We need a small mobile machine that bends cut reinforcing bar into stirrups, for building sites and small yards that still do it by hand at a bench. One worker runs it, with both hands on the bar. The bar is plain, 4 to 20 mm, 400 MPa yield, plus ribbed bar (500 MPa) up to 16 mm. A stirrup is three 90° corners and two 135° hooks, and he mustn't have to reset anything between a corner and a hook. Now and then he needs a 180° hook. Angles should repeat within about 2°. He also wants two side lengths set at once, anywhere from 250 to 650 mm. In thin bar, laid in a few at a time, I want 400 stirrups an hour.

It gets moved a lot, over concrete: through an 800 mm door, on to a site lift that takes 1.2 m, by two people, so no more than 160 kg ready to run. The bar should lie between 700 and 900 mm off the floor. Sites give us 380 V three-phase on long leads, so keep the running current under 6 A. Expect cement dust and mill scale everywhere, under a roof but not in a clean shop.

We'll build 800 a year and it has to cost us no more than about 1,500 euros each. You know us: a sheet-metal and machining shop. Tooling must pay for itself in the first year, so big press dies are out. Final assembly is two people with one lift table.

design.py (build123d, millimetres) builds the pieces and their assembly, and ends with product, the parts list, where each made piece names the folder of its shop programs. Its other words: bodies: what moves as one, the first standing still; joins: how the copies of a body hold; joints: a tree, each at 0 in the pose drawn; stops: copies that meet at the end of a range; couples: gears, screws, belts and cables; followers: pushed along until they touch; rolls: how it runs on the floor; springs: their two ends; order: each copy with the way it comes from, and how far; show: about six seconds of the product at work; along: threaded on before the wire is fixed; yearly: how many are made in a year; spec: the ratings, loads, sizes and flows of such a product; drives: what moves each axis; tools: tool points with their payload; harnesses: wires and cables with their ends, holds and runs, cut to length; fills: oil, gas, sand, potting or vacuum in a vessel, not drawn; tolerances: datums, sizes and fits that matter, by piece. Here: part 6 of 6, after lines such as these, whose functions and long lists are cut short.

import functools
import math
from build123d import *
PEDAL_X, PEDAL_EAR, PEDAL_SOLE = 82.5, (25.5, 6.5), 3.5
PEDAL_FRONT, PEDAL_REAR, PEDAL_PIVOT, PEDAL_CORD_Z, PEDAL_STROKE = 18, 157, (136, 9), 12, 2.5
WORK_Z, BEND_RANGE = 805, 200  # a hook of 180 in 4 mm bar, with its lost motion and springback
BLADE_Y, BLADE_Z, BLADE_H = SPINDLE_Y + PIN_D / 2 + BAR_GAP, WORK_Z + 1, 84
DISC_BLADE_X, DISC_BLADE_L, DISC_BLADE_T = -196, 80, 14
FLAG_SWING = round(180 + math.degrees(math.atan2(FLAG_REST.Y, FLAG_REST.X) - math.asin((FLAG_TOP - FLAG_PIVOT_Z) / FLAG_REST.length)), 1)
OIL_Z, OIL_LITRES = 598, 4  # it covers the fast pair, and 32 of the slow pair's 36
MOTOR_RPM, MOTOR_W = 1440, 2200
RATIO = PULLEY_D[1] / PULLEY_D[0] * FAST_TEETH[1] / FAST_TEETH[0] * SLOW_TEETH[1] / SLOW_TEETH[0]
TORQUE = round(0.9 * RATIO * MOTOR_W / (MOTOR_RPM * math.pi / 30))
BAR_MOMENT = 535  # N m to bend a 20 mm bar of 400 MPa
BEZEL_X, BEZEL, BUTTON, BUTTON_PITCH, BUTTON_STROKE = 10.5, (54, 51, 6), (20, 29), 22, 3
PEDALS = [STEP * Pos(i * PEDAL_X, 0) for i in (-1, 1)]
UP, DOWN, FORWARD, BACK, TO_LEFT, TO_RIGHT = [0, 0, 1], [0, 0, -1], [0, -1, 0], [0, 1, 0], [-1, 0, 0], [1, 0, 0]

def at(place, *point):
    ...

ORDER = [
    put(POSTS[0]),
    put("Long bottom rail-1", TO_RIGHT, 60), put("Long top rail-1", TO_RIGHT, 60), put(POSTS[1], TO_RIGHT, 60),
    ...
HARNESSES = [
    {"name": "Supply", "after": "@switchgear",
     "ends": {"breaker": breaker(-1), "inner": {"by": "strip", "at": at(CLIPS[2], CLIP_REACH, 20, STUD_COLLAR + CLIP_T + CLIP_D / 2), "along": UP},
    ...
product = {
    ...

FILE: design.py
    # Rated: the motor's 14.6 N m through belts and gears at 90%; peak: its pull-out torque of 2.2 times that.
    "drives": [{"joint": "disc", "by": ["Motor case-1", "Motor shaft-1"], "rated": TORQUE, "peak": round(2.2 * TORQUE), "speed": round(6 * MOTOR_RPM / RATIO), "brake": True}],
    "tools": [{"on": "Disc blade-1", "at": [DISC_BLADE_X + DISC_BLADE_L, BLADE_Y, BLADE_Z + 10], "payload_kg": 8}],  # a stack of cut bars
    "fills": [{"in": "Gear housing-1", "of": "mineral oil", "litres": OIL_LITRES}],
    # The cover is bolted on over mandrels in the seats of spindle and input shaft, and the dowel holes are reamed through both; the two then stay a pair.
    "tolerances": {"together": [["Gear housing", "Gear cover"]]},
    "order": ORDER,
    "harnesses": HARNESSES,
    "show": [
        {"move": {"length stop": 150, "first stop": 60, "backstop": 8}, "seconds": 1},
        {"move": {"start button": BUTTON_STROKE, "left pedal": PEDAL_STROKE}, "seconds": 0.3},
        {"move": {"disc": 100, "sliding blade": 35, "left pedal": 0}, "seconds": 0.8},
        {"move": {"disc": 0, "sliding blade": 0}, "seconds": 0.8},
        {"move": {"flip stop": FLAG_SWING}, "seconds": 0.6},
        {"move": {"right pedal": PEDAL_STROKE}, "seconds": 0.3},
        {"move": {"disc": 150, "sliding blade": 55, "right pedal": 0}, "seconds": 1.1},
        {"move": {"disc": 0, "sliding blade": 0}, "seconds": 1.1},
        {"move": {"left latch": 90}, "seconds": 0.4},
        {"move": {"left door": 110}, "seconds": 1},
    ],
    "spec": {
        "size": [1080, 655, 890],
        "grams": 120000,
        "volts": 380, "watts": MOTOR_W,
        "mates": [["Motor plate-1", "IEC 100L base"], ["Small pulley-1", "keyed hub 28"],
                  ["Small pulley-1", "V pulley SPA"], ["Large pulley-1", "V pulley SPA"]],
        "work": [{"drive": "disc", "by": "motor", "out": "disc", "travel": BEND_RANGE, "newtons": 1000 * BAR_MOMENT, "rated": 1000 * TORQUE}],
        "loads": [{"joint": "disc", "newton_metres": BAR_MOMENT},
                  {"joint": "backstop", "newtons": 5500},  # that bar's push, 100 from the pin
                  {"on": "Pedal base-1", "newtons": 250, "way": DOWN, "at": at(PEDALS[0], 0, 50, PEDAL_SOLE)}],  # a heavy foot
    },
}
